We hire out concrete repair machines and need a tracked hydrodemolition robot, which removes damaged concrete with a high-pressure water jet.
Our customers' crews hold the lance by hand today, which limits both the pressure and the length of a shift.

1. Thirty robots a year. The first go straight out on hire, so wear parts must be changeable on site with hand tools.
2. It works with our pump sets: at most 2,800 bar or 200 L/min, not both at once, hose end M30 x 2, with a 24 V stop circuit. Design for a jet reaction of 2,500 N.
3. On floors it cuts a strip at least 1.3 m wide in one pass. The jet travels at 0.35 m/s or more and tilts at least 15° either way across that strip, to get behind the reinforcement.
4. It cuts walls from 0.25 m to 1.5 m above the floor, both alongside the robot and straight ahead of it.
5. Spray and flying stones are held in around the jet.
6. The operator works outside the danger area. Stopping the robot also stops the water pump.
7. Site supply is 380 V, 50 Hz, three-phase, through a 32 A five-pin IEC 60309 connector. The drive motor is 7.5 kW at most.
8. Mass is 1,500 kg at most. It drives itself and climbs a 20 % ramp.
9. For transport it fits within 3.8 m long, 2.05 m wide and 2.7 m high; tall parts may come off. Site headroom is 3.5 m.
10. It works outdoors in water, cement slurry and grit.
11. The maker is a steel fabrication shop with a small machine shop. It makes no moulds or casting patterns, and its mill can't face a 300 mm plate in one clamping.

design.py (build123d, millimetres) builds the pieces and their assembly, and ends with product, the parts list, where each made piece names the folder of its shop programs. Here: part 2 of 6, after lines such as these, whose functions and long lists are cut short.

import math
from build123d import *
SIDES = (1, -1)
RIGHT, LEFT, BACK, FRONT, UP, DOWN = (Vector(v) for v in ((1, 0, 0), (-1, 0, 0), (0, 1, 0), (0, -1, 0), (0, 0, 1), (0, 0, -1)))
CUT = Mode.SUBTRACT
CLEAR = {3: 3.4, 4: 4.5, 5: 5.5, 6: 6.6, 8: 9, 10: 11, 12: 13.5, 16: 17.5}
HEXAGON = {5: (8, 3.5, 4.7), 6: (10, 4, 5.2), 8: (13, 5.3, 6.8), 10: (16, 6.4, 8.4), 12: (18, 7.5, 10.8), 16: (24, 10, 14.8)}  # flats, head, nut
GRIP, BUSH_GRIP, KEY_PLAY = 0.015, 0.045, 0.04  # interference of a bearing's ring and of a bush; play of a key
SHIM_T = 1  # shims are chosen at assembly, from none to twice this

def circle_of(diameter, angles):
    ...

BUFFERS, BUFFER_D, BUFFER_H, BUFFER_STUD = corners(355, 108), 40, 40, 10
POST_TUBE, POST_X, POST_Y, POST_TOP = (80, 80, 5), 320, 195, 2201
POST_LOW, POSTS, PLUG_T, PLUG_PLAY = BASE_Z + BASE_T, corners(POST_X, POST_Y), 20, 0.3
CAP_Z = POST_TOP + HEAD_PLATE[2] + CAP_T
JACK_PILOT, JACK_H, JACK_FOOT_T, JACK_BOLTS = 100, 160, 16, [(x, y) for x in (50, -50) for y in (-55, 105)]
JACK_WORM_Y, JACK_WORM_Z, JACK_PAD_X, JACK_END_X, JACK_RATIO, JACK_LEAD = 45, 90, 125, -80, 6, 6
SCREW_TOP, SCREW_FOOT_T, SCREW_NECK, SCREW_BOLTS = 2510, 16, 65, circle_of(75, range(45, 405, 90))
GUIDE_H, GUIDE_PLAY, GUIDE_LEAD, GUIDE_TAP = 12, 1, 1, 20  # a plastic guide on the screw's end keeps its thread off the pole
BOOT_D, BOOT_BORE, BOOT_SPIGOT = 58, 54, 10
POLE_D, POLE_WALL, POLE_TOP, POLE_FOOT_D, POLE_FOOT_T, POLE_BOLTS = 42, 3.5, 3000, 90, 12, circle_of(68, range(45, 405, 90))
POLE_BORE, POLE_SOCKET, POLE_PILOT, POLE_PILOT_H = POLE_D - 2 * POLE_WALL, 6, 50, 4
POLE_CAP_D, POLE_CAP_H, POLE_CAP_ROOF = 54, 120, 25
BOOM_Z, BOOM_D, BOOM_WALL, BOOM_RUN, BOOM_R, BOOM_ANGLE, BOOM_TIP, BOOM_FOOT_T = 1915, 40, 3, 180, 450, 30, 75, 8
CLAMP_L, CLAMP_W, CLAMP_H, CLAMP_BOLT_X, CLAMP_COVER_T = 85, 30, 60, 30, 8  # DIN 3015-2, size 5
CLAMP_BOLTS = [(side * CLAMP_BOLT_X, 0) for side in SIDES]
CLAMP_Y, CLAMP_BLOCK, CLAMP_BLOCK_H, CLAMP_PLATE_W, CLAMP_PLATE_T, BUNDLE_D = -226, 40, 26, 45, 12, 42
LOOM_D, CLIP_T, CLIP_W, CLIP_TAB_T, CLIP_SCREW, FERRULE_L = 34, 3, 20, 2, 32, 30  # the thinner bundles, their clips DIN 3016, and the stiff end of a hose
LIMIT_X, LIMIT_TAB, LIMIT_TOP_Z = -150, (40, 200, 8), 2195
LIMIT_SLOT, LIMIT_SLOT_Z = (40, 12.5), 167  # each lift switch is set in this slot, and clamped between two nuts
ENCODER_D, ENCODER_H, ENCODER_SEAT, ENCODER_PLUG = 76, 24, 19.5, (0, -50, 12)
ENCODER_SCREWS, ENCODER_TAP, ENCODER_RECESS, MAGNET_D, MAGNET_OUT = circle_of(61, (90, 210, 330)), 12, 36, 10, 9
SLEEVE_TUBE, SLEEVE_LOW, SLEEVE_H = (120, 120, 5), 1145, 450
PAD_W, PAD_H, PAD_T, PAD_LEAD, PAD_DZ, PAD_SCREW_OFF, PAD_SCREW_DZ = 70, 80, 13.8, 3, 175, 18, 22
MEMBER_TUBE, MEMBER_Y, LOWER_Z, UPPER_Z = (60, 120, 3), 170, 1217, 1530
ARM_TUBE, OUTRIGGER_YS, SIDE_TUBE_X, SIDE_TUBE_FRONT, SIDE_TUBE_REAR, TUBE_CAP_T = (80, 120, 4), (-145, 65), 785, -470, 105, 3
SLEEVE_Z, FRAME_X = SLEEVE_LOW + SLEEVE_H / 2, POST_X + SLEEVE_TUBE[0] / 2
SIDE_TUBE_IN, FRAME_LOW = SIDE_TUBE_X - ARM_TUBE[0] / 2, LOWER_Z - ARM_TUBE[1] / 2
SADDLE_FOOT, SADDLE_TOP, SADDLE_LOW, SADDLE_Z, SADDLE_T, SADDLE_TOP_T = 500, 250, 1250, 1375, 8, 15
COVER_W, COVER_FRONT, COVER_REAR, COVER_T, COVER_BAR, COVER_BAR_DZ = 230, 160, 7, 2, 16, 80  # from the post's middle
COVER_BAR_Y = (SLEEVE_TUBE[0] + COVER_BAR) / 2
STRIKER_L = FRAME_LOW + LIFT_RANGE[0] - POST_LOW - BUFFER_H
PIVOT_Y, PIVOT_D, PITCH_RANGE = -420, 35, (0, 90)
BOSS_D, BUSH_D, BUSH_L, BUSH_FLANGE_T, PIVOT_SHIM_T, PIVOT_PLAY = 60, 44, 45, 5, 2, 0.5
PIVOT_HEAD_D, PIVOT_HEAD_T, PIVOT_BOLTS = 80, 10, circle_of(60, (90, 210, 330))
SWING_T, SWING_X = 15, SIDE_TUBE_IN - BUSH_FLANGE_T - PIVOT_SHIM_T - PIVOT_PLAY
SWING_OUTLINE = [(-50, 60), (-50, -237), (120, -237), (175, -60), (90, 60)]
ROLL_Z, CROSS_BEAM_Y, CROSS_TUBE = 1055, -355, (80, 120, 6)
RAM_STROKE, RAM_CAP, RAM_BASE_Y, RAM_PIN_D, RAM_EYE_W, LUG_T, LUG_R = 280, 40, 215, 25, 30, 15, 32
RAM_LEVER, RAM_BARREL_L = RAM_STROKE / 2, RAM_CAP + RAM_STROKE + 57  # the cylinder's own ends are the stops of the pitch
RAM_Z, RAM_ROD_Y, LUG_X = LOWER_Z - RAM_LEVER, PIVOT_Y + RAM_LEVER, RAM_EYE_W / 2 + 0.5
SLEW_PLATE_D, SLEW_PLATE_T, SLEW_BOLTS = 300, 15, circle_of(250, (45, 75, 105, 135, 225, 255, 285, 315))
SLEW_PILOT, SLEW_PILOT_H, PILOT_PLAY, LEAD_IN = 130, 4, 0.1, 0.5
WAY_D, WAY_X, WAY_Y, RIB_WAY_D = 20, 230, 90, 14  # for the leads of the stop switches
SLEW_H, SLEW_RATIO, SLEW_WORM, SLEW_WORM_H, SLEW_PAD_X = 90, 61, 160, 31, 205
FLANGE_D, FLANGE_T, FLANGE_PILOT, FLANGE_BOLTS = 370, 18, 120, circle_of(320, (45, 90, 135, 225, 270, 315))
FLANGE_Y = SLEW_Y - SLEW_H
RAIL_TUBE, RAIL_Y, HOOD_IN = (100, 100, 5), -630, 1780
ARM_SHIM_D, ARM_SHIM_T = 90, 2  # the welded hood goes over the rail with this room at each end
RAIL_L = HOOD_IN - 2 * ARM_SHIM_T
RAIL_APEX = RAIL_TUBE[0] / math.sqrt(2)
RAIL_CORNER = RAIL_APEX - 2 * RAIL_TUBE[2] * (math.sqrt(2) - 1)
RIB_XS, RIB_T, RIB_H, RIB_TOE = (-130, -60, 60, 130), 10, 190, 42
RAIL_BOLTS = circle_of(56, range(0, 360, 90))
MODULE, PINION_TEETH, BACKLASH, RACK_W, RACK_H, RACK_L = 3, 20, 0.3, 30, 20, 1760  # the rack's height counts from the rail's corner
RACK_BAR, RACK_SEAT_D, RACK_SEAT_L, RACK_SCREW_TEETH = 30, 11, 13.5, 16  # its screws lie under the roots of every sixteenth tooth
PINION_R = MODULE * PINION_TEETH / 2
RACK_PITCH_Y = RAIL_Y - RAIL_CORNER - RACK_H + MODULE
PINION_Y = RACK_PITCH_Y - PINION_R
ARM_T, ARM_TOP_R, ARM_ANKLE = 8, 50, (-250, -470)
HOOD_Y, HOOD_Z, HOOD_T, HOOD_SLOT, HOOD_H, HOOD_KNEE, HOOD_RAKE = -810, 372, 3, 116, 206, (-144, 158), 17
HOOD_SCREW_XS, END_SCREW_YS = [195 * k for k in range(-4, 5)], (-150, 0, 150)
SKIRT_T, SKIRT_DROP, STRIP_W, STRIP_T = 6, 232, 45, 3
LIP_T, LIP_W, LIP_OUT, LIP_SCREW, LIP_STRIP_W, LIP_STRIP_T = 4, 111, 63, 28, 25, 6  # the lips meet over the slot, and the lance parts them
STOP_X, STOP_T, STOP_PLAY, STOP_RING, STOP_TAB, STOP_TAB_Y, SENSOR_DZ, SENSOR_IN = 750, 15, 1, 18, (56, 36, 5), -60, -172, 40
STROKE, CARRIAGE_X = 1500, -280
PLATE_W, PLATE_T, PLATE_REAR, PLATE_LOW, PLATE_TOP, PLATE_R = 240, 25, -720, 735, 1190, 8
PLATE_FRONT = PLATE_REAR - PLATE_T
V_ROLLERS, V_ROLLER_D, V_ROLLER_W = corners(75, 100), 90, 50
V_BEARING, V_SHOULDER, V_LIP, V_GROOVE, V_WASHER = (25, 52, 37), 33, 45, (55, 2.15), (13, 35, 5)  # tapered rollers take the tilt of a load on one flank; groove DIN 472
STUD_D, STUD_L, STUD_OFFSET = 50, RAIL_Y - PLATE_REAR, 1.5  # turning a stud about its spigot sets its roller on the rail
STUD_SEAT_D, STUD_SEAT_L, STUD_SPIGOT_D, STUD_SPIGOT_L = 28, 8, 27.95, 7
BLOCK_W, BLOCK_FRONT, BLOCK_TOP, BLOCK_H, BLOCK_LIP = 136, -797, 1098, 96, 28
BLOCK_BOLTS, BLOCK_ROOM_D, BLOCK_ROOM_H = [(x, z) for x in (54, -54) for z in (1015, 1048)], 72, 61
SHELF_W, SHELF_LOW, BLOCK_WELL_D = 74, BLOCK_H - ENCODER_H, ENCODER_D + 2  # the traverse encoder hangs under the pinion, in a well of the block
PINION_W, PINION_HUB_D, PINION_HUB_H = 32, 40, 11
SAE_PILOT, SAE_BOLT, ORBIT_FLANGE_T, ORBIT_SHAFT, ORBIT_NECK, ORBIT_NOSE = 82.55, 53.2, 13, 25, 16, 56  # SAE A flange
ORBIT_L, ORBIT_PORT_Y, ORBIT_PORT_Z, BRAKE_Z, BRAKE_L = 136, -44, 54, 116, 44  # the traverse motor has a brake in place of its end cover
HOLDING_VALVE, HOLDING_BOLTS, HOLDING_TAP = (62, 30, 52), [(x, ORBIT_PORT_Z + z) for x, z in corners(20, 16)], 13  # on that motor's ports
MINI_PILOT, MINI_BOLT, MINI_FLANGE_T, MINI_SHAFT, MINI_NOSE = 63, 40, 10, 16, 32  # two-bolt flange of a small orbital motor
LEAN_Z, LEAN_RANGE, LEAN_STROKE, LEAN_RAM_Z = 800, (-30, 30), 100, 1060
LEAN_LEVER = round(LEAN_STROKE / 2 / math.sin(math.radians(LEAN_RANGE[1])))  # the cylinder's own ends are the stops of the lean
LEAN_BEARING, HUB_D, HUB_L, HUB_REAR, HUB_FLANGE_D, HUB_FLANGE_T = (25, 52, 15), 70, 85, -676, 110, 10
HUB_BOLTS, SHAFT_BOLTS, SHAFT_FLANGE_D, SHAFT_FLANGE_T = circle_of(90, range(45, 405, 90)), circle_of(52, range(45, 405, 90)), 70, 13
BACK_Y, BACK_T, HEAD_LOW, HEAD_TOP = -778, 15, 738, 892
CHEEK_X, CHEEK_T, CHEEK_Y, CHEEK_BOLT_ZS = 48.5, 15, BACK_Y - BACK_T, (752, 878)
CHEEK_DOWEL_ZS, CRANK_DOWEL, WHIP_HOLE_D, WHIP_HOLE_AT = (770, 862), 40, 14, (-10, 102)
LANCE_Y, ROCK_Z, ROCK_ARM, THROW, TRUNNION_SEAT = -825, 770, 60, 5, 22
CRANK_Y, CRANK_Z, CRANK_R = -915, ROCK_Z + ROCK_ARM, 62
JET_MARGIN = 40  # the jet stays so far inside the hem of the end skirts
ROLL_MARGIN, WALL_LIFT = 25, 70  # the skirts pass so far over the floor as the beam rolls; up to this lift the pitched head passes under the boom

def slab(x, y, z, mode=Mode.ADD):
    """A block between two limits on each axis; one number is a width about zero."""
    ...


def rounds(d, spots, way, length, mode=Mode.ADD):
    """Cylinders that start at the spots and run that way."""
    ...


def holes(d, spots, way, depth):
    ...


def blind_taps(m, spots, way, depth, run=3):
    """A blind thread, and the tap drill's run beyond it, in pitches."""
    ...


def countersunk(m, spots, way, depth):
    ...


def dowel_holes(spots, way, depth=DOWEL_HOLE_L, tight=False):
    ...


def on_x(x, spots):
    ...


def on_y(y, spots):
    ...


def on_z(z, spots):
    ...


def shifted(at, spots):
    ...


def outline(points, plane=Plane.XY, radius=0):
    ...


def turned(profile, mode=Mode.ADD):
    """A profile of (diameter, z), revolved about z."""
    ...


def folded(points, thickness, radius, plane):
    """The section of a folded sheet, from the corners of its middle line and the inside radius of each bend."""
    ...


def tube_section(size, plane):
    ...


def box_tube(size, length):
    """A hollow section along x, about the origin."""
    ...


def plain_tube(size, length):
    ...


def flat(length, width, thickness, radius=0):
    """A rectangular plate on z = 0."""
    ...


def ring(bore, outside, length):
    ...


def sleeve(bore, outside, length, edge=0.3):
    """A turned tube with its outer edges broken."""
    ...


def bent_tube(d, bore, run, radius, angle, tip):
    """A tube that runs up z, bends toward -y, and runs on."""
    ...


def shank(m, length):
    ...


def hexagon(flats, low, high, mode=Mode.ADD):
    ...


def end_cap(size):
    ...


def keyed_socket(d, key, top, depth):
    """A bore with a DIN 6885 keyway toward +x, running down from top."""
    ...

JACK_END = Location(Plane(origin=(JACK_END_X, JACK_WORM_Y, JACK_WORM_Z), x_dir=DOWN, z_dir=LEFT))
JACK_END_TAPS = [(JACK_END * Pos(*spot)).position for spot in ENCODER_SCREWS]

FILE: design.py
def make_jack():
    """Worm screw jack: foot on z = 0, pilot below it, motor pad toward +x, encoder pad toward -x."""
    worm, pilot = (0, JACK_WORM_Y, JACK_WORM_Z), CAP_Z - POST_TOP
    with BuildPart() as part:
        extrude(outline([(70, -72), (70, 122), (-70, 122), (-70, -72)], radius=12), amount=JACK_FOOT_T)
        turned([(0, -pilot), (JACK_PILOT, -pilot), (JACK_PILOT, 0), (110, 0), (110, 135), (POLE_FOOT_D, 145), (POLE_FOOT_D, JACK_H), (0, JACK_H)])
        rounds(66, [worm], LEFT, -JACK_END_X)
        rounds(ENCODER_D, [JACK_END.position], RIGHT, 16)
        rounds(66, [worm], RIGHT, 90)
        rounds(140, [Vector(worm) + RIGHT * JACK_PAD_X], LEFT, 40)
        rounds(11, on_x(JACK_PAD_X, shifted(worm[1:], circle_of(120, range(0, 360, 60)))), RIGHT, 5)  # screw heads of the motor's adapter
        for plane in (Plane.XZ, Plane.YZ):  # ribs of the casting
            extrude(outline([(-68, JACK_FOOT_T), (68, JACK_FOOT_T), (58, 130), (-58, 130)], plane), amount=5, both=True)
        rounds(BOOT_BORE - 0.4, [(0, 0, -pilot)], DOWN, BOOT_SPIGOT)
        holes(30.2, [(0, 0, JACK_H)], DOWN, JACK_H + pilot + BOOT_SPIGOT)
        holes(44.1, [(0, 0, 25)], UP, 85)
        holes(70, [(0, 0, JACK_WORM_Z - 15.1)], UP, 30.2)
        holes(23.1, [Vector(worm) + LEFT * 65.1], RIGHT, 155)
        holes(34.1, [Vector(worm) + RIGHT * 74.9], RIGHT, 40.2)
        holes(30, [Vector(worm) + RIGHT * JACK_PAD_X], LEFT, 12)
        holes(MINI_PILOT, [Vector(worm) + RIGHT * JACK_PAD_X], LEFT, 4)
        holes(8, [(JACK_PAD_X, JACK_WORM_Y, JACK_WORM_Z + side * MINI_BOLT) for side in SIDES], LEFT, 20)
        holes(CLEAR[12], on_z(0, JACK_BOLTS), UP, JACK_FOOT_T)
        holes(8, on_z(JACK_H, POLE_BOLTS), DOWN, 16)
        holes(POLE_PILOT, [(0, 0, JACK_H)], DOWN, POLE_PILOT_H + 1)
        holes(POLE_BORE, [(0, 0, JACK_H)], DOWN, 45)
        holes(MAGNET_D + 0.1, [JACK_END.position], RIGHT, 16)
        holes(4, JACK_END_TAPS, RIGHT, ENCODER_TAP)
    return part.part


def make_jack_wheel():
    with BuildPart() as part:
        turned([(30.1, 25.1), (44, 25.1), (44, JACK_WORM_Z - 15), (66, JACK_WORM_Z - 15), (66, JACK_WORM_Z + 15), (44, JACK_WORM_Z + 15), (44, 109.9), (30.1, 109.9)])
    return part.part


def make_jack_worm():
    """z = 0 at the motor's pad."""
    with BuildPart() as part:
        turned([(0, -190), (23, -190), (23, -50), (34, -50), (34, -10), (0, -10)])
        rounds(MAGNET_D, [(0, 0, JACK_END_X - JACK_PAD_X - MAGNET_OUT)], UP, 30)
        keyed_socket(MINI_SHAFT, 5, -10, 25)
    return part.part


def make_jack_screw():
    with BuildPart() as part:
        turned([(0, 0), (98, 0), (98, SCREW_FOOT_T), (46, SCREW_FOOT_T), (46, SCREW_NECK - 5), (BOOT_D, SCREW_NECK - 5), (BOOT_D, SCREW_NECK), (BOOT_BORE - 0.4, SCREW_NECK),
                (BOOT_BORE - 0.4, SCREW_NECK + BOOT_SPIGOT), (30, SCREW_NECK + BOOT_SPIGOT), (30, SCREW_TOP - SADDLE_Z), (0, SCREW_TOP - SADDLE_Z)])
        holes(CLEAR[10], on_z(0, SCREW_BOLTS), UP, SCREW_FOOT_T)
        holes(8, [(0, 0, SCREW_TOP - SADDLE_Z)], DOWN, GUIDE_TAP)
    return part.part


def make_screw_guide():
    d = POLE_BORE - GUIDE_PLAY
    with BuildPart() as part:
        turned([(0, 0), (d - 2 * GUIDE_LEAD, 0), (d, GUIDE_LEAD), (d, GUIDE_H - GUIDE_LEAD), (d - 2 * GUIDE_LEAD, GUIDE_H), (0, GUIDE_H)])
        countersunk(8, [(0, 0, GUIDE_H)], DOWN, GUIDE_H)
    return part.part


def make_screw_cover():
    return ring(BOOT_BORE, BOOT_D, POST_TOP - SADDLE_Z - SCREW_NECK)


def make_pole():
    return ring(POLE_BORE, POLE_D, POLE_TOP - CAP_Z - JACK_H - POLE_FOOT_T + POLE_SOCKET)


def make_pole_foot():
    """Its spigot centres it in the jack. The pole stands in its socket, and both are welded on one mandrel."""
    spigot, socket, floor = POLE_PILOT - PILOT_PLAY, POLE_D + 0.3, POLE_FOOT_T - POLE_SOCKET
    with BuildPart() as part:
        turned([(POLE_BORE, -POLE_PILOT_H), (spigot - 2 * LEAD_IN, -POLE_PILOT_H), (spigot, LEAD_IN - POLE_PILOT_H), (spigot, 0), (POLE_FOOT_D, 0), (POLE_FOOT_D, POLE_FOOT_T - 1),
                (POLE_FOOT_D - 2, POLE_FOOT_T), (socket + 2 * LEAD_IN, POLE_FOOT_T), (socket, POLE_FOOT_T - LEAD_IN), (socket, floor), (POLE_BORE, floor)])
        holes(CLEAR[8], on_z(0, POLE_BOLTS), UP, POLE_FOOT_T)
    return part.part


def make_tube_foot():
    """The boom's flange."""
    with BuildPart() as part:
        rounds(POLE_FOOT_D, [(0, 0, 0)], UP, BOOM_FOOT_T)
        holes(BOOM_D - 2 * BOOM_WALL, [(0, 0, 0)], UP, BOOM_FOOT_T)
        holes(CLEAR[8], on_z(0, POLE_BOLTS), UP, BOOM_FOOT_T)
    return part.part


def make_pole_cap():
    """z = 0 rests on the pole's end."""
    low = POLE_CAP_ROOF - POLE_CAP_H
    with BuildPart() as part:
        turned([(POLE_D + 0.3, low + 1), (POLE_D + 2.3, low), (POLE_CAP_D - 2, low), (POLE_CAP_D, low + 1), (POLE_CAP_D, POLE_CAP_ROOF - 1), (POLE_CAP_D - 2, POLE_CAP_ROOF),
                (10, POLE_CAP_ROOF), (10, 0), (POLE_D + 0.3, 0)])
        holes(6, [(0, POLE_CAP_D / 2, low / 2)], FRONT, 8)
    return part.part


def make_boom():
    return bent_tube(BOOM_D, BOOM_D - 2 * BOOM_WALL, BOOM_RUN, BOOM_R, BOOM_ANGLE, BOOM_TIP)


CLIP_AXIS = LOOM_D / 2 + CLIP_T


def make_hose_clip():
    """Lies on z = 0, with the hose along y and its tab toward +x."""
    with BuildPart() as part:
        rounds(2 * CLIP_AXIS, [(0, -CLIP_W / 2, CLIP_AXIS)], BACK, CLIP_W)
        slab((0, CLIP_SCREW + CLIP_W / 2), CLIP_W, (0, CLIP_TAB_T))
        holes(LOOM_D, [(0, -CLIP_W / 2, CLIP_AXIS)], BACK, CLIP_W)
        holes(CLEAR[6], [(CLIP_SCREW, 0, 0)], UP, CLIP_TAB_T)
    return part.part


def make_clamp_block():
    with BuildPart() as part:
        flat(CLAMP_BLOCK, CLAMP_BLOCK, CLAMP_BLOCK_H)
        holes(CLEAR[10], [(0, 0, 0)], UP, CLAMP_BLOCK_H)
    return part.part


def make_clamp_plate():
    with BuildPart() as part:
        flat(CLAMP_L + 5, CLAMP_PLATE_W, CLAMP_PLATE_T, 3)
        holes(10, on_z(0, CLAMP_BOLTS), UP, CLAMP_PLATE_T)
        countersunk(10, [(0, 0, CLAMP_PLATE_T)], DOWN, CLAMP_PLATE_T)
    return part.part


def make_clamp_half():
    with BuildPart() as part:
        flat(CLAMP_L, CLAMP_W, CLAMP_H / 2, 5)
        holes(BUNDLE_D, [(0, -CLAMP_W / 2, CLAMP_H / 2)], BACK, CLAMP_W)
        holes(CLEAR[10], on_z(0, CLAMP_BOLTS), UP, CLAMP_H)
    return part.part


def make_clamp_cover():
    with BuildPart() as part:
        flat(CLAMP_L, CLAMP_W, CLAMP_COVER_T, 3)
        holes(CLEAR[10], on_z(0, CLAMP_BOLTS), UP, CLAMP_COVER_T)
    return part.part


def make_limit_tab():
    width, height, thickness = LIMIT_TAB
    with BuildPart() as part:
        slab(width, (0, thickness), (0, height))
        with BuildSketch(Plane.XZ), Locations((0, LIMIT_SLOT_Z)):
            SlotOverall(*LIMIT_SLOT, rotation=90)
        extrude(amount=-thickness, mode=CUT)
    return part.part


# ---------------------------------------------------------------- lift frame

PAD_SCREWS = [(PAD_SCREW_OFF, side * PAD_SCREW_DZ) for side in SIDES]


def make_sleeve():
    """Upright, with the pads on its +x and +y walls."""
    half, wall = SLEEVE_TUBE[0] / 2, SLEEVE_TUBE[2]
    spots = [s for side in SIDES for s in shifted((0, side * PAD_DZ), PAD_SCREWS)]
    with BuildPart() as part:
        extrude(tube_section(SLEEVE_TUBE, Plane.XY), amount=SLEEVE_H / 2, both=True)
        holes(CLEAR[5], on_x(half, spots), LEFT, wall)
        holes(CLEAR[5], on_y(half, spots), FRONT, wall)
    return part.part


def make_slide_pad():
    with BuildPart() as part:
        flat(PAD_W, PAD_H, PAD_T)
        chamfer(part.edges().filter_by(Axis.X).group_by(Axis.Z)[-1], PAD_LEAD)  # leads the post in
        holes(5, on_z(0, PAD_SCREWS), UP, PAD_T)
    return part.part


def make_pad_shim():
    """Sets the pad's play on its post to 0.2, whatever the welding has left."""
    with BuildPart() as part:
        flat(PAD_W, PAD_H, SHIM_T, 3)
        holes(CLEAR[5], on_z(0, PAD_SCREWS), UP, SHIM_T)
    return part.part


def make_cross_member():
    return plain_tube(MEMBER_TUBE, 2 * POST_X - SLEEVE_TUBE[0])


def make_side_member():
    return plain_tube(MEMBER_TUBE, 2 * POST_Y - SLEEVE_TUBE[0])


def make_striker():
    """Hangs under a side member, and lands on a buffer of the mast's base."""
    with BuildPart() as part:
        flat(BUFFER_D, BUFFER_D, STRIKER_L)
    return part.part


def make_bridge():
    return plain_tube(ARM_TUBE, 2 * (FRAME_X - MEMBER_TUBE[0]))


def make_saddle_side():
    rise = SADDLE_Z - SADDLE_TOP_T - SADDLE_LOW
    with BuildPart() as part:
        extrude(outline([(-SADDLE_FOOT / 2, 0), (SADDLE_FOOT / 2, 0), (SADDLE_TOP / 2, rise), (-SADDLE_TOP / 2, rise)], Plane.XZ, 3), amount=SADDLE_T / 2, both=True)
    return part.part


def make_saddle_top():
    with BuildPart() as part:
        flat(SADDLE_TOP, ARM_TUBE[0] + 3 * SADDLE_T, SADDLE_TOP_T, 5)
        holes(10, on_z(0, SCREW_BOLTS), UP, SADDLE_TOP_T)  # spotted through the hanging screw's foot, so that the screw runs true
    return part.part


def make_outrigger():
    return plain_tube(ARM_TUBE, SIDE_TUBE_IN - FRAME_X)


SIDE_TUBE_Y = (SIDE_TUBE_FRONT + SIDE_TUBE_REAR) / 2


def make_side_tube():
    with BuildPart() as part:
        box_tube(ARM_TUBE, SIDE_TUBE_REAR - SIDE_TUBE_FRONT)
        holes(BOSS_D + 0.3, [(PIVOT_Y - SIDE_TUBE_Y, -ARM_TUBE[0] / 2, 0)], BACK, ARM_TUBE[0])
    return part.part


def make_side_tube_cap():
    return end_cap(ARM_TUBE)


BOSS_DEPTH = BUSH_L + 5


def make_pivot_boss():
    """Its mouth lies on z = 0."""
    length, depth = ARM_TUBE[0], BOSS_DEPTH
    with BuildPart() as part:
        turned([(BUSH_D + 1, 0), (BOSS_D - 2, 0), (BOSS_D, -1), (BOSS_D, 1 - length), (BOSS_D - 2, -length), (0, -length), (0, -depth), (BUSH_D - BUSH_GRIP, -depth), (BUSH_D - BUSH_GRIP, -0.5)])
    return part.part


def make_ram_lug():
    """Carries the pitch cylinder's base, under the bridge and the rear member; its origin is on the pin."""
    top, toe = FRAME_LOW - RAM_Z, -ARM_TUBE[0] / 2 - RAM_BASE_Y
    with BuildPart() as part:
        extrude(outline([(toe, top), (toe, top - 25), (-LUG_R, LUG_R + 10), (-LUG_R, -LUG_R), (LUG_R, -LUG_R), (LUG_R, top)], Plane.YZ, 8), amount=LUG_T)
        holes(RAM_PIN_D, [(0, 0, 0)], RIGHT, LUG_T)
    return part.part


def make_cover_bar():
    length = COVER_W - 2 * COVER_T
    with BuildPart() as part:
        Box(length, COVER_BAR, COVER_BAR)
        for side in SIDES:
            blind_taps(6, [(side * length / 2, 0, 0)], LEFT * side, 13)
    return part.part


def make_sleeve_cover():
    """About its post's middle, closed toward -y."""
    leg, face = (COVER_W - COVER_T) / 2, COVER_T / 2 - COVER_FRONT
    with BuildPart() as part:
        extrude(folded([(-leg, -COVER_REAR), (-leg, face), (leg, face), (leg, -COVER_REAR)], COVER_T, COVER_T, Plane.XY), amount=SLEEVE_H / 2, both=True)
        holes(CLEAR[6], [(-COVER_W / 2, -COVER_BAR_Y, side * COVER_BAR_DZ) for side in SIDES], RIGHT, COVER_W)
    return part.part


# ---------------------------------------------------------------- pitch cradle and roll drive

def make_swing_plate():
    with BuildPart() as part:
        extrude(outline(SWING_OUTLINE, Plane.YZ, 20), amount=SWING_T)
        holes(PIVOT_D, [(0, 0, 0)], RIGHT, SWING_T)
        holes(8, on_x(0, PIVOT_BOLTS), RIGHT, SWING_T)
    return part.part


def make_pivot_pin():
    d, length = PIVOT_D - 0.05, SWING_T + BUSH_FLANGE_T + BUSH_L
    with BuildPart() as part:
        turned([(0, -length), (d - 2, -length), (d, 1 - length), (d, 0), (PIVOT_HEAD_D, 0), (PIVOT_HEAD_D, PIVOT_HEAD_T - 1), (PIVOT_HEAD_D - 2, PIVOT_HEAD_T), (0, PIVOT_HEAD_T)])
        holes(CLEAR[8], on_z(0, PIVOT_BOLTS), UP, PIVOT_HEAD_T)
    return part.part


def make_cross_beam():
    with BuildPart() as part:
        box_tube(CROSS_TUBE, 2 * (SWING_X - SWING_T))
        holes(WAY_D, [(0, -CROSS_TUBE[0] / 2, 0)], BACK, CROSS_TUBE[2])
        holes(WAY_D, [(WAY_X, CROSS_TUBE[0] / 2, 0)], FRONT, CROSS_TUBE[2])
    return part.part


def make_slew_plate():
    """Its seat and spigot are machined after welding."""
    spigot, top = SLEW_PILOT - PILOT_PLAY, SLEW_PLATE_T + SLEW_PILOT_H
    with BuildPart() as part:
        turned([(2 * WAY_D, 0), (SLEW_PLATE_D, 0), (SLEW_PLATE_D, SLEW_PLATE_T), (spigot, SLEW_PLATE_T), (spigot, top - LEAD_IN), (spigot - 2 * LEAD_IN, top), (2 * WAY_D, top)])
        holes(CLEAR[16], on_z(0, SLEW_BOLTS), UP, SLEW_PLATE_T)
    return part.part


def make_rod_lug():
    """Its origin is on the pin."""
    face, middle = CROSS_BEAM_Y + CROSS_TUBE[0] / 2 - RAM_ROD_Y, ROLL_Z - RAM_Z
    with BuildPart() as part:
        extrude(outline([(face, middle - 48), (0, -LUG_R), (LUG_R, -LUG_R / 2), (LUG_R, LUG_R), (face, middle + 48)], Plane.YZ, 4), amount=LUG_T)
        holes(RAM_PIN_D, [(0, 0, 0)], RIGHT, LUG_T)
    return part.part


RAM_PIN_L = 2 * (LUG_X + LUG_T) + 0.5


def make_ram_pin():
    d = RAM_PIN_D - 0.1
    with BuildPart() as part:
        turned([(0, -RAM_PIN_L), (d - 2, -RAM_PIN_L), (d, 1 - RAM_PIN_L), (d, 0), (35, 0), (35, 5), (33, 6), (0, 6)])
        blind_taps(10, [(0, 0, -RAM_PIN_L)], UP, 20)
    return part.part


def ram_barrel(bore, outside, rod, eye, eye_d, eye_w, cap, length):
    """A cylinder's barrel along z, its eye about x at the origin, with two ports toward +y."""
    with BuildPart() as part:
        turned([(0, cap), (outside, cap), (outside, length), (rod + 0.1, length), (rod + 0.1, length - 22), (bore, length - 22), (bore, cap + 10), (0, cap + 10)])
        rounds(eye_d, [(-eye_w / 2, 0, 0)], RIGHT, eye_w)
        slab(eye_w, 0.7 * eye_d, (0, cap + 1))
        rounds(18, [(0, outside / 2 - 2, z) for z in (cap + 18, length - 30)], BACK, 14)
        holes(eye, [(-eye_w / 2, 0, 0)], RIGHT, eye_w)
    return part.part


def ram_rod(bore, rod, eye, eye_d, eye_w, length):
    """A piston and rod; the eye lies about x at the origin, the piston toward -z."""
    with BuildPart() as part:
        turned([(0, -length), (bore - 0.1, -length), (bore - 0.1, 25 - length), (rod, 25 - length), (rod, -0.4 * eye_d), (0, -0.4 * eye_d)])
        rounds(eye_d, [(-eye_w / 2, 0, 0)], RIGHT, eye_w)
        holes(eye, [(-eye_w / 2, 0, 0)], RIGHT, eye_w)
    return part.part


RAM_PLUG = (42, 0, 52)  # the socket of its position transducer


def make_pitch_barrel():
    with BuildPart() as part:
        add(ram_barrel(50, 60, 28, RAM_PIN_D, 56, RAM_EYE_W, RAM_CAP, RAM_BARREL_L))
        rounds(14, [RAM_PLUG], LEFT, 15)
    return part.part


def make_pitch_rod():
    return ram_rod(50, 28, RAM_PIN_D, 56, RAM_EYE_W, RAM_BASE_Y - RAM_ROD_Y - RAM_CAP - 10)


def make_slew_housing():
    """Mounting face on z = 0; the worm lies along x at -y, its motor pad toward +x."""
    worm = Vector(0, -SLEW_WORM, SLEW_WORM_H)
    with BuildPart() as part:
        turned([(SLEW_PILOT, 0), (SLEW_PLATE_D, 0), (350, 14), (350, 63.8), (250.4, 63.8), (250.4, 48.2), (282, 48.2), (282, 24), (282, 23.8), (200, 23.8), (200, 70), (SLEW_PILOT, 70)])
        rounds(60, [worm + LEFT * 130], RIGHT, 130 + SLEW_PAD_X)
        with BuildSketch(Plane(worm + RIGHT * SLEW_PAD_X, x_dir=BACK, z_dir=LEFT)):
            SlotOverall(131, 40)
            Circle(47)
        extrude(amount=22)
        holes(39.1, [worm + LEFT * 115.1], RIGHT, 300)
        holes(46.1, [worm + RIGHT * (SLEW_PAD_X - ORBIT_NECK + 0.1)], LEFT, 50.2)
        holes(32, [worm + RIGHT * SLEW_PAD_X], LEFT, 20)
        holes(SAE_PILOT, [worm + RIGHT * SLEW_PAD_X], LEFT, 7)
        turned([(200, 23.8), (282, 23.8), (282, 48.2), (200, 48.2)], CUT)
        holes(12, [worm + Vector(SLEW_PAD_X, side * SAE_BOLT, 0) for side in SIDES], LEFT, 22)
        holes(16, on_z(0, SLEW_BOLTS), UP, 22)
    return part.part


def make_slew_ring():
    with BuildPart() as part:
        turned([(200.1, 24), (280, 24), (280, 48), (250, 48), (250, 64), (356, 64), (356, SLEW_H), (FLANGE_PILOT - PILOT_PLAY, SLEW_H), (FLANGE_PILOT - PILOT_PLAY, SLEW_H + 6), (90, SLEW_H + 6),
                (90, 80), (200.1, 80)])
        holes(16, on_z(SLEW_H, FLANGE_BOLTS), DOWN, 24)
    return part.part


def make_slew_worm():
    """z = 0 at the motor's pad."""
    with BuildPart() as part:
        turned([(0, -SLEW_PAD_X - 115), (39, -SLEW_PAD_X - 115), (39, -ORBIT_NECK - 50), (46, -ORBIT_NECK - 50), (46, -ORBIT_NECK), (0, -ORBIT_NECK)])
        keyed_socket(ORBIT_SHAFT, 8, -ORBIT_NECK, 43)
    return part.part


def orbit_case(length):
    """Flange face on z = 0, bolts along x, ports toward -y."""
    with BuildSketch() as flange:
        SlotOverall(131, 40)
        Circle(47)
    extrude(flange.sketch, amount=ORBIT_FLANGE_T)
    turned([(0, -6), (SAE_PILOT, -6), (SAE_PILOT, 0), (76, 0), (76, 85), (86, 85), (86, length - 3), (80, length), (0, length)])
    slab(62, (ORBIT_PORT_Y, 0), (ORBIT_PORT_Z - 26, ORBIT_PORT_Z + 26))
    holes(28.6, [(0, 0, -6)], UP, 100)
    holes(50.2, [(0, 0, 89.9)], UP, 25.2)
    holes(CLEAR[12], [(side * SAE_BOLT, 0, 0) for side in SIDES], UP, ORBIT_FLANGE_T)


def make_roll_motor():
    with BuildPart() as part:
        orbit_case(ORBIT_L)
        holes(MAGNET_D + 0.1, [(0, 0, ORBIT_L)], DOWN, 25)
        holes(4, on_z(ORBIT_L, ENCODER_SCREWS), DOWN, ENCODER_TAP)
    return part.part


BRAKE_PORT = (0, -48, BRAKE_Z + BRAKE_L / 2)


def make_traverse_motor():
    with BuildPart() as part:
        orbit_case(BRAKE_Z + BRAKE_L)
        turned([(83, BRAKE_Z - 1), (90, BRAKE_Z - 1), (90, BRAKE_Z + 1), (83, BRAKE_Z + 1)], CUT)  # the seam of the brake
        rounds(18, [BRAKE_PORT], BACK, 10)
        holes(8, on_y(ORBIT_PORT_Y, HOLDING_BOLTS), BACK, HOLDING_TAP)
    return part.part


def make_holding_valve():
    """In its motor's coordinates."""
    width, depth, height = HOLDING_VALVE
    with BuildPart() as part:
        slab(width, (ORBIT_PORT_Y - depth, ORBIT_PORT_Y), (ORBIT_PORT_Z - height / 2, ORBIT_PORT_Z + height / 2))
        rounds(19, [(width / 2, ORBIT_PORT_Y - depth / 2, ORBIT_PORT_Z + side * height / 4) for side in SIDES], RIGHT, 22)  # its two cartridges
        holes(CLEAR[8], on_y(ORBIT_PORT_Y, HOLDING_BOLTS), FRONT, depth)
    return part.part


def orbit_shaft():
    turned([(0, -ORBIT_NOSE), (ORBIT_SHAFT - 1, -ORBIT_NOSE), (ORBIT_SHAFT - 0.02, 0.5 - ORBIT_NOSE), (ORBIT_SHAFT - 0.02, -ORBIT_NECK), (28.5, -ORBIT_NECK), (28.5, 90), (50, 90), (50, 115), (0, 115)])
    slab((0, ORBIT_SHAFT / 2 + 3), 8 - KEY_PLAY, (4 - ORBIT_NOSE, -4 - ORBIT_NECK))
    holes(8, [(0, 0, -ORBIT_NOSE)], UP, 20)


def make_roll_shaft():
    with BuildPart() as part:
        orbit_shaft()
        rounds(MAGNET_D, [(0, 0, ORBIT_L + MAGNET_OUT)], DOWN, 35)
    return part.part


def make_traverse_shaft():
    with BuildPart() as part:
        orbit_shaft()
    return part.part


def make_mini_motor():
    """Flange face on z = 0, bolts along x."""
    with BuildPart() as part:
        with BuildSketch():
            SlotOverall(98, 26)
            Circle(36)
        extrude(amount=MINI_FLANGE_T)
        turned([(0, -3), (MINI_PILOT, -3), (MINI_PILOT, 0), (60, 0), (60, 106), (56, 110), (0, 110)])
        holes(MINI_SHAFT + 0.1, [(0, 0, -3)], UP, 60)
        holes(36.2, [(0, 0, 54.9)], UP, 20.2)
        holes(CLEAR[8], [(side * MINI_BOLT, 0, 0) for side in SIDES], UP, MINI_FLANGE_T)
    return part.part


def make_mini_shaft():
    with BuildPart() as part:
        turned([(0, -MINI_NOSE), (MINI_SHAFT - 1, -MINI_NOSE), (MINI_SHAFT - 0.02, 0.5 - MINI_NOSE), (MINI_SHAFT - 0.02, 55), (36, 55), (36, 75), (0, 75)])
        slab((0, MINI_SHAFT / 2 + 2), 5 - KEY_PLAY, (2 - MINI_NOSE, 18 - MINI_NOSE))
    return part.part


# ---------------------------------------------------------------- rail and hood

def make_flange():
    """Its seat, on z = 0, and its pilot are machined after welding."""
    with BuildPart() as part:
        turned([(FLANGE_PILOT + 2 * LEAD_IN, 0), (FLANGE_D, 0), (FLANGE_D, FLANGE_T), (FLANGE_PILOT, FLANGE_T), (FLANGE_PILOT, LEAD_IN)])
        holes(CLEAR[16], on_z(0, FLANGE_BOLTS), UP, FLANGE_T)
    return part.part


def make_rail_rib():
    """Its origin lies on the rail's axis."""
    back, toe = FLANGE_Y - FLANGE_T - RAIL_Y, RAIL_APEX - RIB_TOE
    half = [(RIB_TOE, toe), (RIB_TOE + 2, toe + 6), (back - 8, RIB_H / 2), (back, RIB_H / 2)]
    with BuildPart() as part:
        extrude(outline([(RAIL_APEX, 0), *half, *[(y, -z) for y, z in half[::-1]]], Plane.YZ), amount=RIB_T / 2, both=True)
        holes(RIB_WAY_D, [(-RIB_T / 2, WAY_Y, 0)], RIGHT, RIB_T)
    return part.part


TOOTH = math.pi * MODULE
RACK_GAPS = [CARRIAGE_X + TOOTH * k for k in range(math.ceil((TOOTH - RACK_L / 2 - CARRIAGE_X) / TOOTH), math.floor((RACK_L / 2 - TOOTH - CARRIAGE_X) / TOOTH) + 1)]
RACK_SCREW_XS = [x + TOOTH / 2 for x in RACK_GAPS[3::RACK_SCREW_TEETH]]
RACK_VEE = RAIL_Y - RAIL_APEX - RACK_PITCH_Y  # where the rail's two front flats would meet, behind the pitch line


def make_rail():
    """The rack is screwed to its corner between -y and +z."""
    corner = Vector(0, -1, 1).normalized()
    with BuildPart() as part:
        box_tube(RAIL_TUBE, RAIL_L)
        holes(6, [RIGHT * x + corner * RAIL_APEX for x in RACK_SCREW_XS], -corner, 3 * RAIL_TUBE[2])
    return part.part


def make_rail_plug():
    side = RAIL_TUBE[0] - 2 * RAIL_TUBE[2] - PLUG_PLAY
    with BuildPart() as part:
        with BuildSketch():
            RectangleRounded(side, side, RAIL_TUBE[2], rotation=45)
        extrude(amount=PLUG_T)
        holes(10, on_z(0, RAIL_BOLTS), UP, PLUG_T)
    return part.part

def make_arm_shim():
    with BuildPart() as part:
        rounds(ARM_SHIM_D, [(0, 0, 0)], UP, ARM_SHIM_T)
        holes(CLEAR[10], on_z(0, RAIL_BOLTS), UP, ARM_SHIM_T)
    return part.part


def make_rack():
    """Its pitch line lies along x, and its teeth point toward -y. The V in its back sits on the flats that the rollers run on, clear of the rail's corner."""
    flank, half = math.tan(math.radians(20)), TOOTH / 4 + BACKLASH / 4
    gap = [(-half - flank * MODULE, -MODULE), (flank * 1.25 * MODULE - half, 1.25 * MODULE), (half - flank * 1.25 * MODULE, 1.25 * MODULE), (half + flank * MODULE, -MODULE)]
    teeth = [p for x in RACK_GAPS for p in shifted((x, 0), gap)]
    back, screws = RACK_BAR - MODULE, [(x, -MODULE, 0) for x in RACK_SCREW_XS]
    with BuildPart() as part:
        extrude(outline([(-RACK_L / 2, -MODULE), *teeth, (RACK_L / 2, -MODULE), (RACK_L / 2, back), (-RACK_L / 2, back)]), amount=RACK_W / 2, both=True)
        extrude(outline([(RACK_VEE, 0), (back, RACK_VEE - back), (back, back - RACK_VEE)], Plane.YZ), amount=RACK_L / 2, both=True, mode=CUT)
        holes(RACK_SEAT_D, screws, BACK, RACK_SEAT_L)
        holes(CLEAR[6], screws, BACK, RACK_BAR)
    return part.part


HOOD_TOE = (HOOD_KNEE[0] - HOOD_KNEE[1] * math.tan(math.radians(HOOD_RAKE)), 0)
HOOD_BROW = (-HOOD_SLOT / 2, HOOD_H)
HOOD_SLOPE = math.degrees(math.atan2(HOOD_BROW[1] - HOOD_KNEE[1], HOOD_BROW[0] - HOOD_KNEE[0]))
HOOD_WALL = Pos(0, *HOOD_TOE) * Rot(90 - HOOD_RAKE, 0, 0) * Pos(0, 0, HOOD_T / 2)  # the panel's outer face at its lower edge; y runs up it
HOOD_ROOF = Pos(0, *HOOD_BROW) * Rot(HOOD_SLOPE, 0, 0) * Pos(0, 0, HOOD_T / 2)  # its outer face at the slot
HOOD_L = HOOD_IN + 2 * ARM_T


def on_wall(up, out=0):
    point = (HOOD_WALL * Pos(0, up, out)).position
    return point.Y, point.Z


def sweep_limit(lean):
    """How far from the middle the carriage may go with the lance leaned outward by that angle."""
    hem = HOOD_Z + on_wall(-SKIRT_DROP)[1]
    return math.floor(HOOD_L / 2 - JET_MARGIN - (LEAN_Z - hem) * math.tan(math.radians(lean)))


def roll_lift(roll):
    """The lift that keeps the lowest corner of the skirts off the floor, with the beam rolled by up to 90 degrees."""
    drop, angle = ROLL_Z - HOOD_Z - on_wall(-SKIRT_DROP)[1], math.radians(abs(roll))
    return round((HOOD_L / 2 + SKIRT_T) * math.sin(angle) + drop * math.cos(angle) + ROLL_MARGIN - ROLL_Z)


def make_hood_panel():
    with BuildPart() as part:
        extrude(folded([HOOD_TOE, HOOD_KNEE, HOOD_BROW], HOOD_T, 1.5 * HOOD_T, Plane.YZ), amount=HOOD_IN / 2, both=True)
        for face, y in ((HOOD_WALL, STRIP_W / 2), (HOOD_ROOF, -LIP_SCREW)):
            holes(CLEAR[6], [(face * Pos(x, y, 0)).position for x in HOOD_SCREW_XS], -Plane(face).z_dir, HOOD_T)
    return part.part


def make_hood_arm():
    """Its origin lies on the rail's axis."""
    hood, knee = (HOOD_Y - RAIL_Y, HOOD_Z - ROLL_Z), math.dist(HOOD_TOE, HOOD_KNEE)
    front = [on_wall(knee), on_wall(0)]
    foot = shifted(hood, front + [(-y, z) for y, z in front[::-1]])
    with BuildPart() as part:
        with BuildSketch(Plane.YZ):
            Polygon(*circle_of(2 * ARM_TOP_R, (-10, 157)), ARM_ANKLE, *foot, align=None)
            Circle(ARM_TOP_R)
        extrude(amount=ARM_T)
        holes(CLEAR[10], on_x(0, RAIL_BOLTS), RIGHT, ARM_T)
        holes(6, on_x(0, shifted(hood, [(y, STRIP_W / 2) for y in END_SCREW_YS])), RIGHT, ARM_T)
    return part.part


def strip(length, low, high, thickness, spots, d):
    with BuildPart() as part:
        slab(length, (low, high), (0, thickness))
        holes(d, on_z(0, spots), UP, thickness)
    return part.part


WALL_SCREWS, ROOF_SCREWS = [(x, STRIP_W / 2) for x in HOOD_SCREW_XS], [(x, -LIP_SCREW) for x in HOOD_SCREW_XS]
END_SCREWS = [(y, STRIP_W / 2) for y in END_SCREW_YS]


def make_skirt():
    return strip(HOOD_L, -SKIRT_DROP, STRIP_W, SKIRT_T, WALL_SCREWS, 7)


def make_skirt_strip():
    return strip(HOOD_L, 0, STRIP_W, STRIP_T, WALL_SCREWS, CLEAR[6])


def make_slot_lip():
    return strip(HOOD_IN - 12, LIP_OUT - LIP_W, LIP_OUT, LIP_T, ROOF_SCREWS, 7)


def make_lip_strip():
    return strip(HOOD_IN - 12, -LIP_SCREW - LIP_STRIP_W / 2, -LIP_SCREW + LIP_STRIP_W / 2, LIP_STRIP_T, ROOF_SCREWS, 6)


def hood_end(drop, thickness, d):
    """A flat piece that follows the rake of both skirts."""
    edge = [on_wall(STRIP_W, SKIRT_T), on_wall(-drop, SKIRT_T)]
    with BuildPart() as part:
        extrude(outline(edge + [(-y, z) for y, z in edge[::-1]]), amount=thickness)
        holes(d, on_z(0, END_SCREWS), UP, thickness)
    return part.part


def make_end_skirt():
    return hood_end(SKIRT_DROP, SKIRT_T, 7)


def make_end_strip():
    return hood_end(0, STRIP_T, CLEAR[6])


STOP_SCREW_WAYS = [Vector(0, 1, side).normalized() for side in SIDES]  # two screws draw the collar square onto the rail's front flats


def make_stop_collar():
    """Slides on the rail, round the rack; its origin lies on the rail's axis."""
    inner = RAIL_APEX + STOP_PLAY * math.sqrt(2)
    outer, rack, gap = inner + STOP_RING * math.sqrt(2), RAIL_CORNER + RACK_H + 2.5, RACK_W / 2 + 5
    leg, low = STOP_TAB_Y + 5, SENSOR_DZ - STOP_TAB[1] / 2 - 5
    with BuildPart() as part:
        extrude(outline([(-102, 55), (-75, 85), (outer - 85, 85), (outer, 0), (leg + 25, leg + 25 - outer), (leg, low), (leg - 25, low), (-102, -60)], Plane.YZ, 6), amount=STOP_T / 2, both=True)
        extrude(outline([(inner, 0), (0, inner), (gap - inner, gap), (-rack, gap), (-rack, -gap), (gap - inner, -gap), (0, -inner)], Plane.YZ, 2), amount=STOP_T / 2, both=True, mode=CUT)
        for way in STOP_SCREW_WAYS:
            holes(8, [way * (RAIL_TUBE[0] / 2 + STOP_PLAY)], way, STOP_RING)
    return part.part


def make_stop_tab():
    """Its root lies on x = 0."""
    length, width, thickness = STOP_TAB
    with BuildPart() as part:
        slab((0, length), width, (0, thickness))
        holes(12, [(SENSOR_IN, 0, 0)], UP, thickness)
    return part.part


# ---------------------------------------------------------------- carriage

STUD_SCREWS = [(x + math.copysign(STUD_OFFSET, x), z) for x, z in V_ROLLERS]


def make_carriage_plate():
    """Its rear face lies on y = 0, and z = 0 at the rail's height."""
    low, high, half = BLOCK_TOP - BLOCK_LIP - PLATE_R - ROLL_Z, BLOCK_TOP + 28 - ROLL_Z, BLOCK_W / 2 + 2
    well, floor = BLOCK_WELL_D / 2 + 1, BLOCK_TOP - BLOCK_H - PLATE_R - ROLL_Z
    notch = [(well, floor), (well, low), (half, low), (half, high), (46, high), (46, PLATE_TOP - ROLL_Z), (PLATE_W / 2, PLATE_TOP - ROLL_Z), (PLATE_W / 2, PLATE_LOW - ROLL_Z)]
    lean = (0, LEAN_Z - ROLL_Z)
    with BuildPart() as part:
        extrude(outline(notch + [(-x, z) for x, z in notch[::-1]], Plane.XZ, PLATE_R), amount=PLATE_T)
        countersunk(16, on_y(-PLATE_T, STUD_SCREWS), BACK, PLATE_T)
        holes(STUD_SEAT_D, on_y(0, STUD_SCREWS), FRONT, STUD_SEAT_L)
        holes(HUB_D, on_y(0, [lean]), FRONT, PLATE_T)
        holes(8, on_y(0, shifted(lean, HUB_BOLTS) + shifted((0, -ROLL_Z), BLOCK_BOLTS)), FRONT, PLATE_T)
        holes(10, [(-LEAN_LEVER, 0, LEAN_RAM_Z - ROLL_Z)], FRONT, PLATE_T)
    return part.part


def make_roller_stud():
    """Stands on the plate at z = 0."""
    bore, _, width = V_BEARING
    seat, end = STUD_L - width / 2, STUD_L + width / 2 - 0.3
    with BuildPart() as part:
        turned([(0, 0), (STUD_D - 1, 0), (STUD_D, 0.5), (STUD_D, seat - 24), (V_SHOULDER, seat - 12), (V_SHOULDER, seat), (bore, seat), (bore, end - 0.5), (bore - 1, end), (0, end)])
        rounds(STUD_SPIGOT_D, [(STUD_OFFSET, 0, 0)], DOWN, STUD_SPIGOT_L)
        chamfer(part.edges().sort_by(Axis.Z)[0], LEAD_IN)
        blind_taps(16, [(STUD_OFFSET, 0, -STUD_SPIGOT_L)], UP, 31)
        holes(6, [(-STUD_D / 2, 0, STUD_L / 2)], RIGHT, STUD_D)  # for the tommy bar
        blind_taps(12, [(0, 0, end)], DOWN, 23)
    return part.part


def make_v_roller():
    """About its middle; the bearing goes in from +z, behind a circlip DIN 472."""
    seat, width = V_BEARING[1] - BUSH_GRIP, V_BEARING[2]  # a ring that turns under load sits as tight as a bush
    root, half = 2 * (V_ROLLERS[0][1] - RAIL_APEX), V_ROLLER_W / 2
    flank, (groove, groove_w) = (V_ROLLER_D - root) / 2, V_GROOVE
    with BuildPart() as part:
        turned([(V_LIP, -half), (V_ROLLER_D - 2, -half), (V_ROLLER_D, 1 - half), (V_ROLLER_D, -flank), (root + 6, -3), (root + 6, 3), (V_ROLLER_D, flank), (V_ROLLER_D, half - 1),
                (V_ROLLER_D - 2, half), (seat + 2, half), (seat, half - 1), (seat, width / 2 + groove_w), (groove, width / 2 + groove_w), (groove, width / 2), (seat, width / 2),
                (seat, -width / 2), (V_LIP, -width / 2)])
    return part.part


def make_pinion_block():
    """Its origin lies on the motor's axis, at the motor's seat."""
    front, face, rear = BLOCK_FRONT - PINION_Y, PLATE_FRONT - SHIM_T - PINION_Y, PLATE_REAR - PINION_Y
    with BuildPart() as part:
        extrude(outline([(front, 0), (front, -BLOCK_H), (face, -BLOCK_H), (face, -BLOCK_LIP), (rear, -BLOCK_LIP), (rear, 0)], Plane.YZ), amount=BLOCK_W / 2, both=True)
        slab(SHELF_W, (face, rear), (-SHELF_LOW, -BLOCK_ROOM_H))
        holes(BLOCK_ROOM_D, [(0, 0, 0)], DOWN, BLOCK_ROOM_H)
        holes(ENCODER_RECESS, [(0, 0, 0)], DOWN, BLOCK_H)
        holes(BLOCK_WELL_D, [(0, 0, -SHELF_LOW)], DOWN, ENCODER_H)
        holes(4, [(x, -y, -SHELF_LOW) for x, y in ENCODER_SCREWS], UP, SHELF_LOW - BLOCK_ROOM_H)
        holes(SAE_PILOT + 0.05, [(0, 0, 0)], DOWN, 7)
        blind_taps(12, [(side * SAE_BOLT, 0, 0) for side in SIDES], DOWN, 20, run=2)  # the drill's point stays inside the lip
        holes(CLEAR[8], on_y(front, shifted((0, -BLOCK_TOP), BLOCK_BOLTS)), BACK, face - front)
    return part.part


BLOCK_SHIM_AT = (BLOCK_BOLTS[0][0], (BLOCK_BOLTS[0][1] + BLOCK_BOLTS[1][1]) / 2)


def make_block_shim():
    """Sets the pinion's backlash in the rack."""
    with BuildPart() as part:
        flat(28, 58, SHIM_T, 3)
        holes(CLEAR[8], [(0, z - BLOCK_SHIM_AT[1], 0) for _, z in BLOCK_BOLTS[:2]], UP, SHIM_T)
    return part.part


def make_pinion_screw():
    """Holds the pinion on, and carries the encoder's magnet."""
    with BuildPart() as part:
        hexagon(HEXAGON[8][0], 0, 10)
        rounds(MAGNET_D, [(0, 0, 10)], UP, MAGNET_OUT)
        shank(8, 20)
    return part.part


def make_pinion():
    """Involute teeth about z, from z = 0; one tooth points along +x."""
    base, root, tip = PINION_R * math.cos(math.radians(20)), PINION_R - 1.25 * MODULE, PINION_R + MODULE
    involute = lambda r: math.tan(math.acos(base / r)) - math.acos(base / r)
    half = lambda r: math.degrees((TOOTH - BACKLASH) / (4 * PINION_R) + involute(PINION_R) - involute(max(r, base)))
    radii = [base + (tip - base) * (k / 5) ** 1.5 for k in range(6)]
    with BuildPart() as part:
        with BuildSketch():
            with BuildLine():
                for turn in range(0, 360, 360 // PINION_TEETH):
                    rising, falling = ([circle_of(2 * r, [turn + side * half(r)])[0] for r in radii] for side in (-1, 1))
                    start, end, onward = circle_of(2 * root, (turn - half(root), turn + half(root), turn + 360 // PINION_TEETH - half(root)))
                    Line(start, rising[0])
                    Spline(*rising)
                    RadiusArc(rising[-1], falling[-1], -tip)
                    Spline(*falling)
                    Line(falling[0], end)
                    RadiusArc(end, onward, -root)
            make_face()
        extrude(amount=PINION_W)
        rounds(PINION_HUB_D, [(0, 0, PINION_W)], UP, PINION_HUB_H)
        keyed_socket(ORBIT_SHAFT, 8, PINION_W + PINION_HUB_H, PINION_W + PINION_HUB_H)
    return part.part


# ---------------------------------------------------------------- lance head

def make_lean_hub():
    """Holds both lean bearings; z runs forward from its rear end."""
    seat, width = LEAN_BEARING[1] - GRIP, LEAN_BEARING[2]
    face = HUB_REAR - PLATE_FRONT
    with BuildPart() as part:
        turned([(seat + 1, 0), (HUB_D - 2.05, 0), (HUB_D - 0.05, 1), (HUB_D - 0.05, face), (HUB_FLANGE_D, face), (HUB_FLANGE_D, face + HUB_FLANGE_T), (HUB_D, face + HUB_FLANGE_T),
                (HUB_D, HUB_L), (seat + 1, HUB_L), (seat, HUB_L - 0.5), (seat, HUB_L - width), (46, HUB_L - width), (46, width), (seat, width), (seat, 0.5)])
        holes(CLEAR[8], on_z(face, HUB_BOLTS), UP, HUB_FLANGE_T)
        blind_taps(4, on_z(0, ENCODER_SCREWS), UP, ENCODER_TAP)
    return part.part


def make_lean_shaft():
    """z runs forward from the hub's rear end."""
    d, face = LEAN_BEARING[0], HUB_REAR - BACK_Y
    with BuildPart() as part:
        turned([(0, 0.3), (d - 1, 0.3), (d, 0.8), (d, HUB_L), (32, HUB_L), (32, face - SHAFT_FLANGE_T), (SHAFT_FLANGE_D, face - SHAFT_FLANGE_T), (SHAFT_FLANGE_D, face),
                (d - 0.05, face), (d - 0.05, face + 9), (d - 2.05, face + 10), (0, face + 10)])
        holes(8, on_z(face, SHAFT_BOLTS), DOWN, SHAFT_FLANGE_T)
        blind_taps(10, [(0, 0, 0.3)], UP, 20)
    return part.part


def make_lean_spacer():
    return sleeve(LEAN_BEARING[0] + 0.2, 32, HUB_L - 2 * LEAN_BEARING[2])


CHEEK_BOLTS = [(side * (CHEEK_X + CHEEK_T / 2), z - LEAN_Z) for side in SIDES for z in CHEEK_BOLT_ZS]
CHEEK_DOWELS = [(side * (CHEEK_X + CHEEK_T / 2), z - LEAN_Z) for side in SIDES for z in CHEEK_DOWEL_ZS]


def make_cradle_back():
    """Its origin lies on the lean axis, on its rear face."""
    half, low, top, tip = CHEEK_X + CHEEK_T + 5, HEAD_LOW - LEAN_Z, HEAD_TOP - LEAN_Z, -LEAN_LEVER - 18
    with BuildPart() as part:
        extrude(outline([(half, low), (half, top), (-half, top), (-half, 40), (tip, 16), (tip, -16), (-half, -36), (-half, low)], Plane.XZ, 3), amount=BACK_T)
        holes(LEAN_BEARING[0], [(0, 0, 0)], FRONT, BACK_T)
        countersunk(8, on_y(-BACK_T, SHAFT_BOLTS), BACK, BACK_T)
        countersunk(8, on_y(0, CHEEK_BOLTS), FRONT, BACK_T)
        dowel_holes(on_y(0, CHEEK_DOWELS), FRONT, BACK_T)
        holes(12, [(-LEAN_LEVER, 0, 0)], FRONT, BACK_T)
    return part.part


CRANK_AT, CRANK_DOWELS = (CRANK_Y - LANCE_Y, ROCK_ARM), [(0, side * CRANK_DOWEL) for side in SIDES]
CHEEK_REAR, CHEEK_LOW, CHEEK_TOP = CHEEK_Y - LANCE_Y, HEAD_LOW - ROCK_Z, HEAD_TOP - ROCK_Z


def cheek_holes():
    """The trunnion's bush at the origin; the threads and dowels for the back plate, in the milled rear edge."""
    holes(TRUNNION_SEAT, [(0, 0, 0)], RIGHT, CHEEK_T)
    blind_taps(8, [(CHEEK_T / 2, CHEEK_REAR, z - ROCK_Z) for z in CHEEK_BOLT_ZS], FRONT, 17)
    dowel_holes([(CHEEK_T / 2, CHEEK_REAR, z - ROCK_Z) for z in CHEEK_DOWEL_ZS], FRONT, tight=True)


def make_right_cheek():
    with BuildPart() as part:
        extrude(outline([(CHEEK_REAR, CHEEK_LOW), (CHEEK_REAR, CHEEK_TOP), (-18, CHEEK_TOP), (-30, CHEEK_TOP - 12), (-30, CHEEK_LOW)], Plane.YZ), amount=CHEEK_T)
        cheek_holes()
        holes(WHIP_HOLE_D, on_x(0, [WHIP_HOLE_AT]), RIGHT, CHEEK_T)  # for the whip check of the water hose
    return part.part
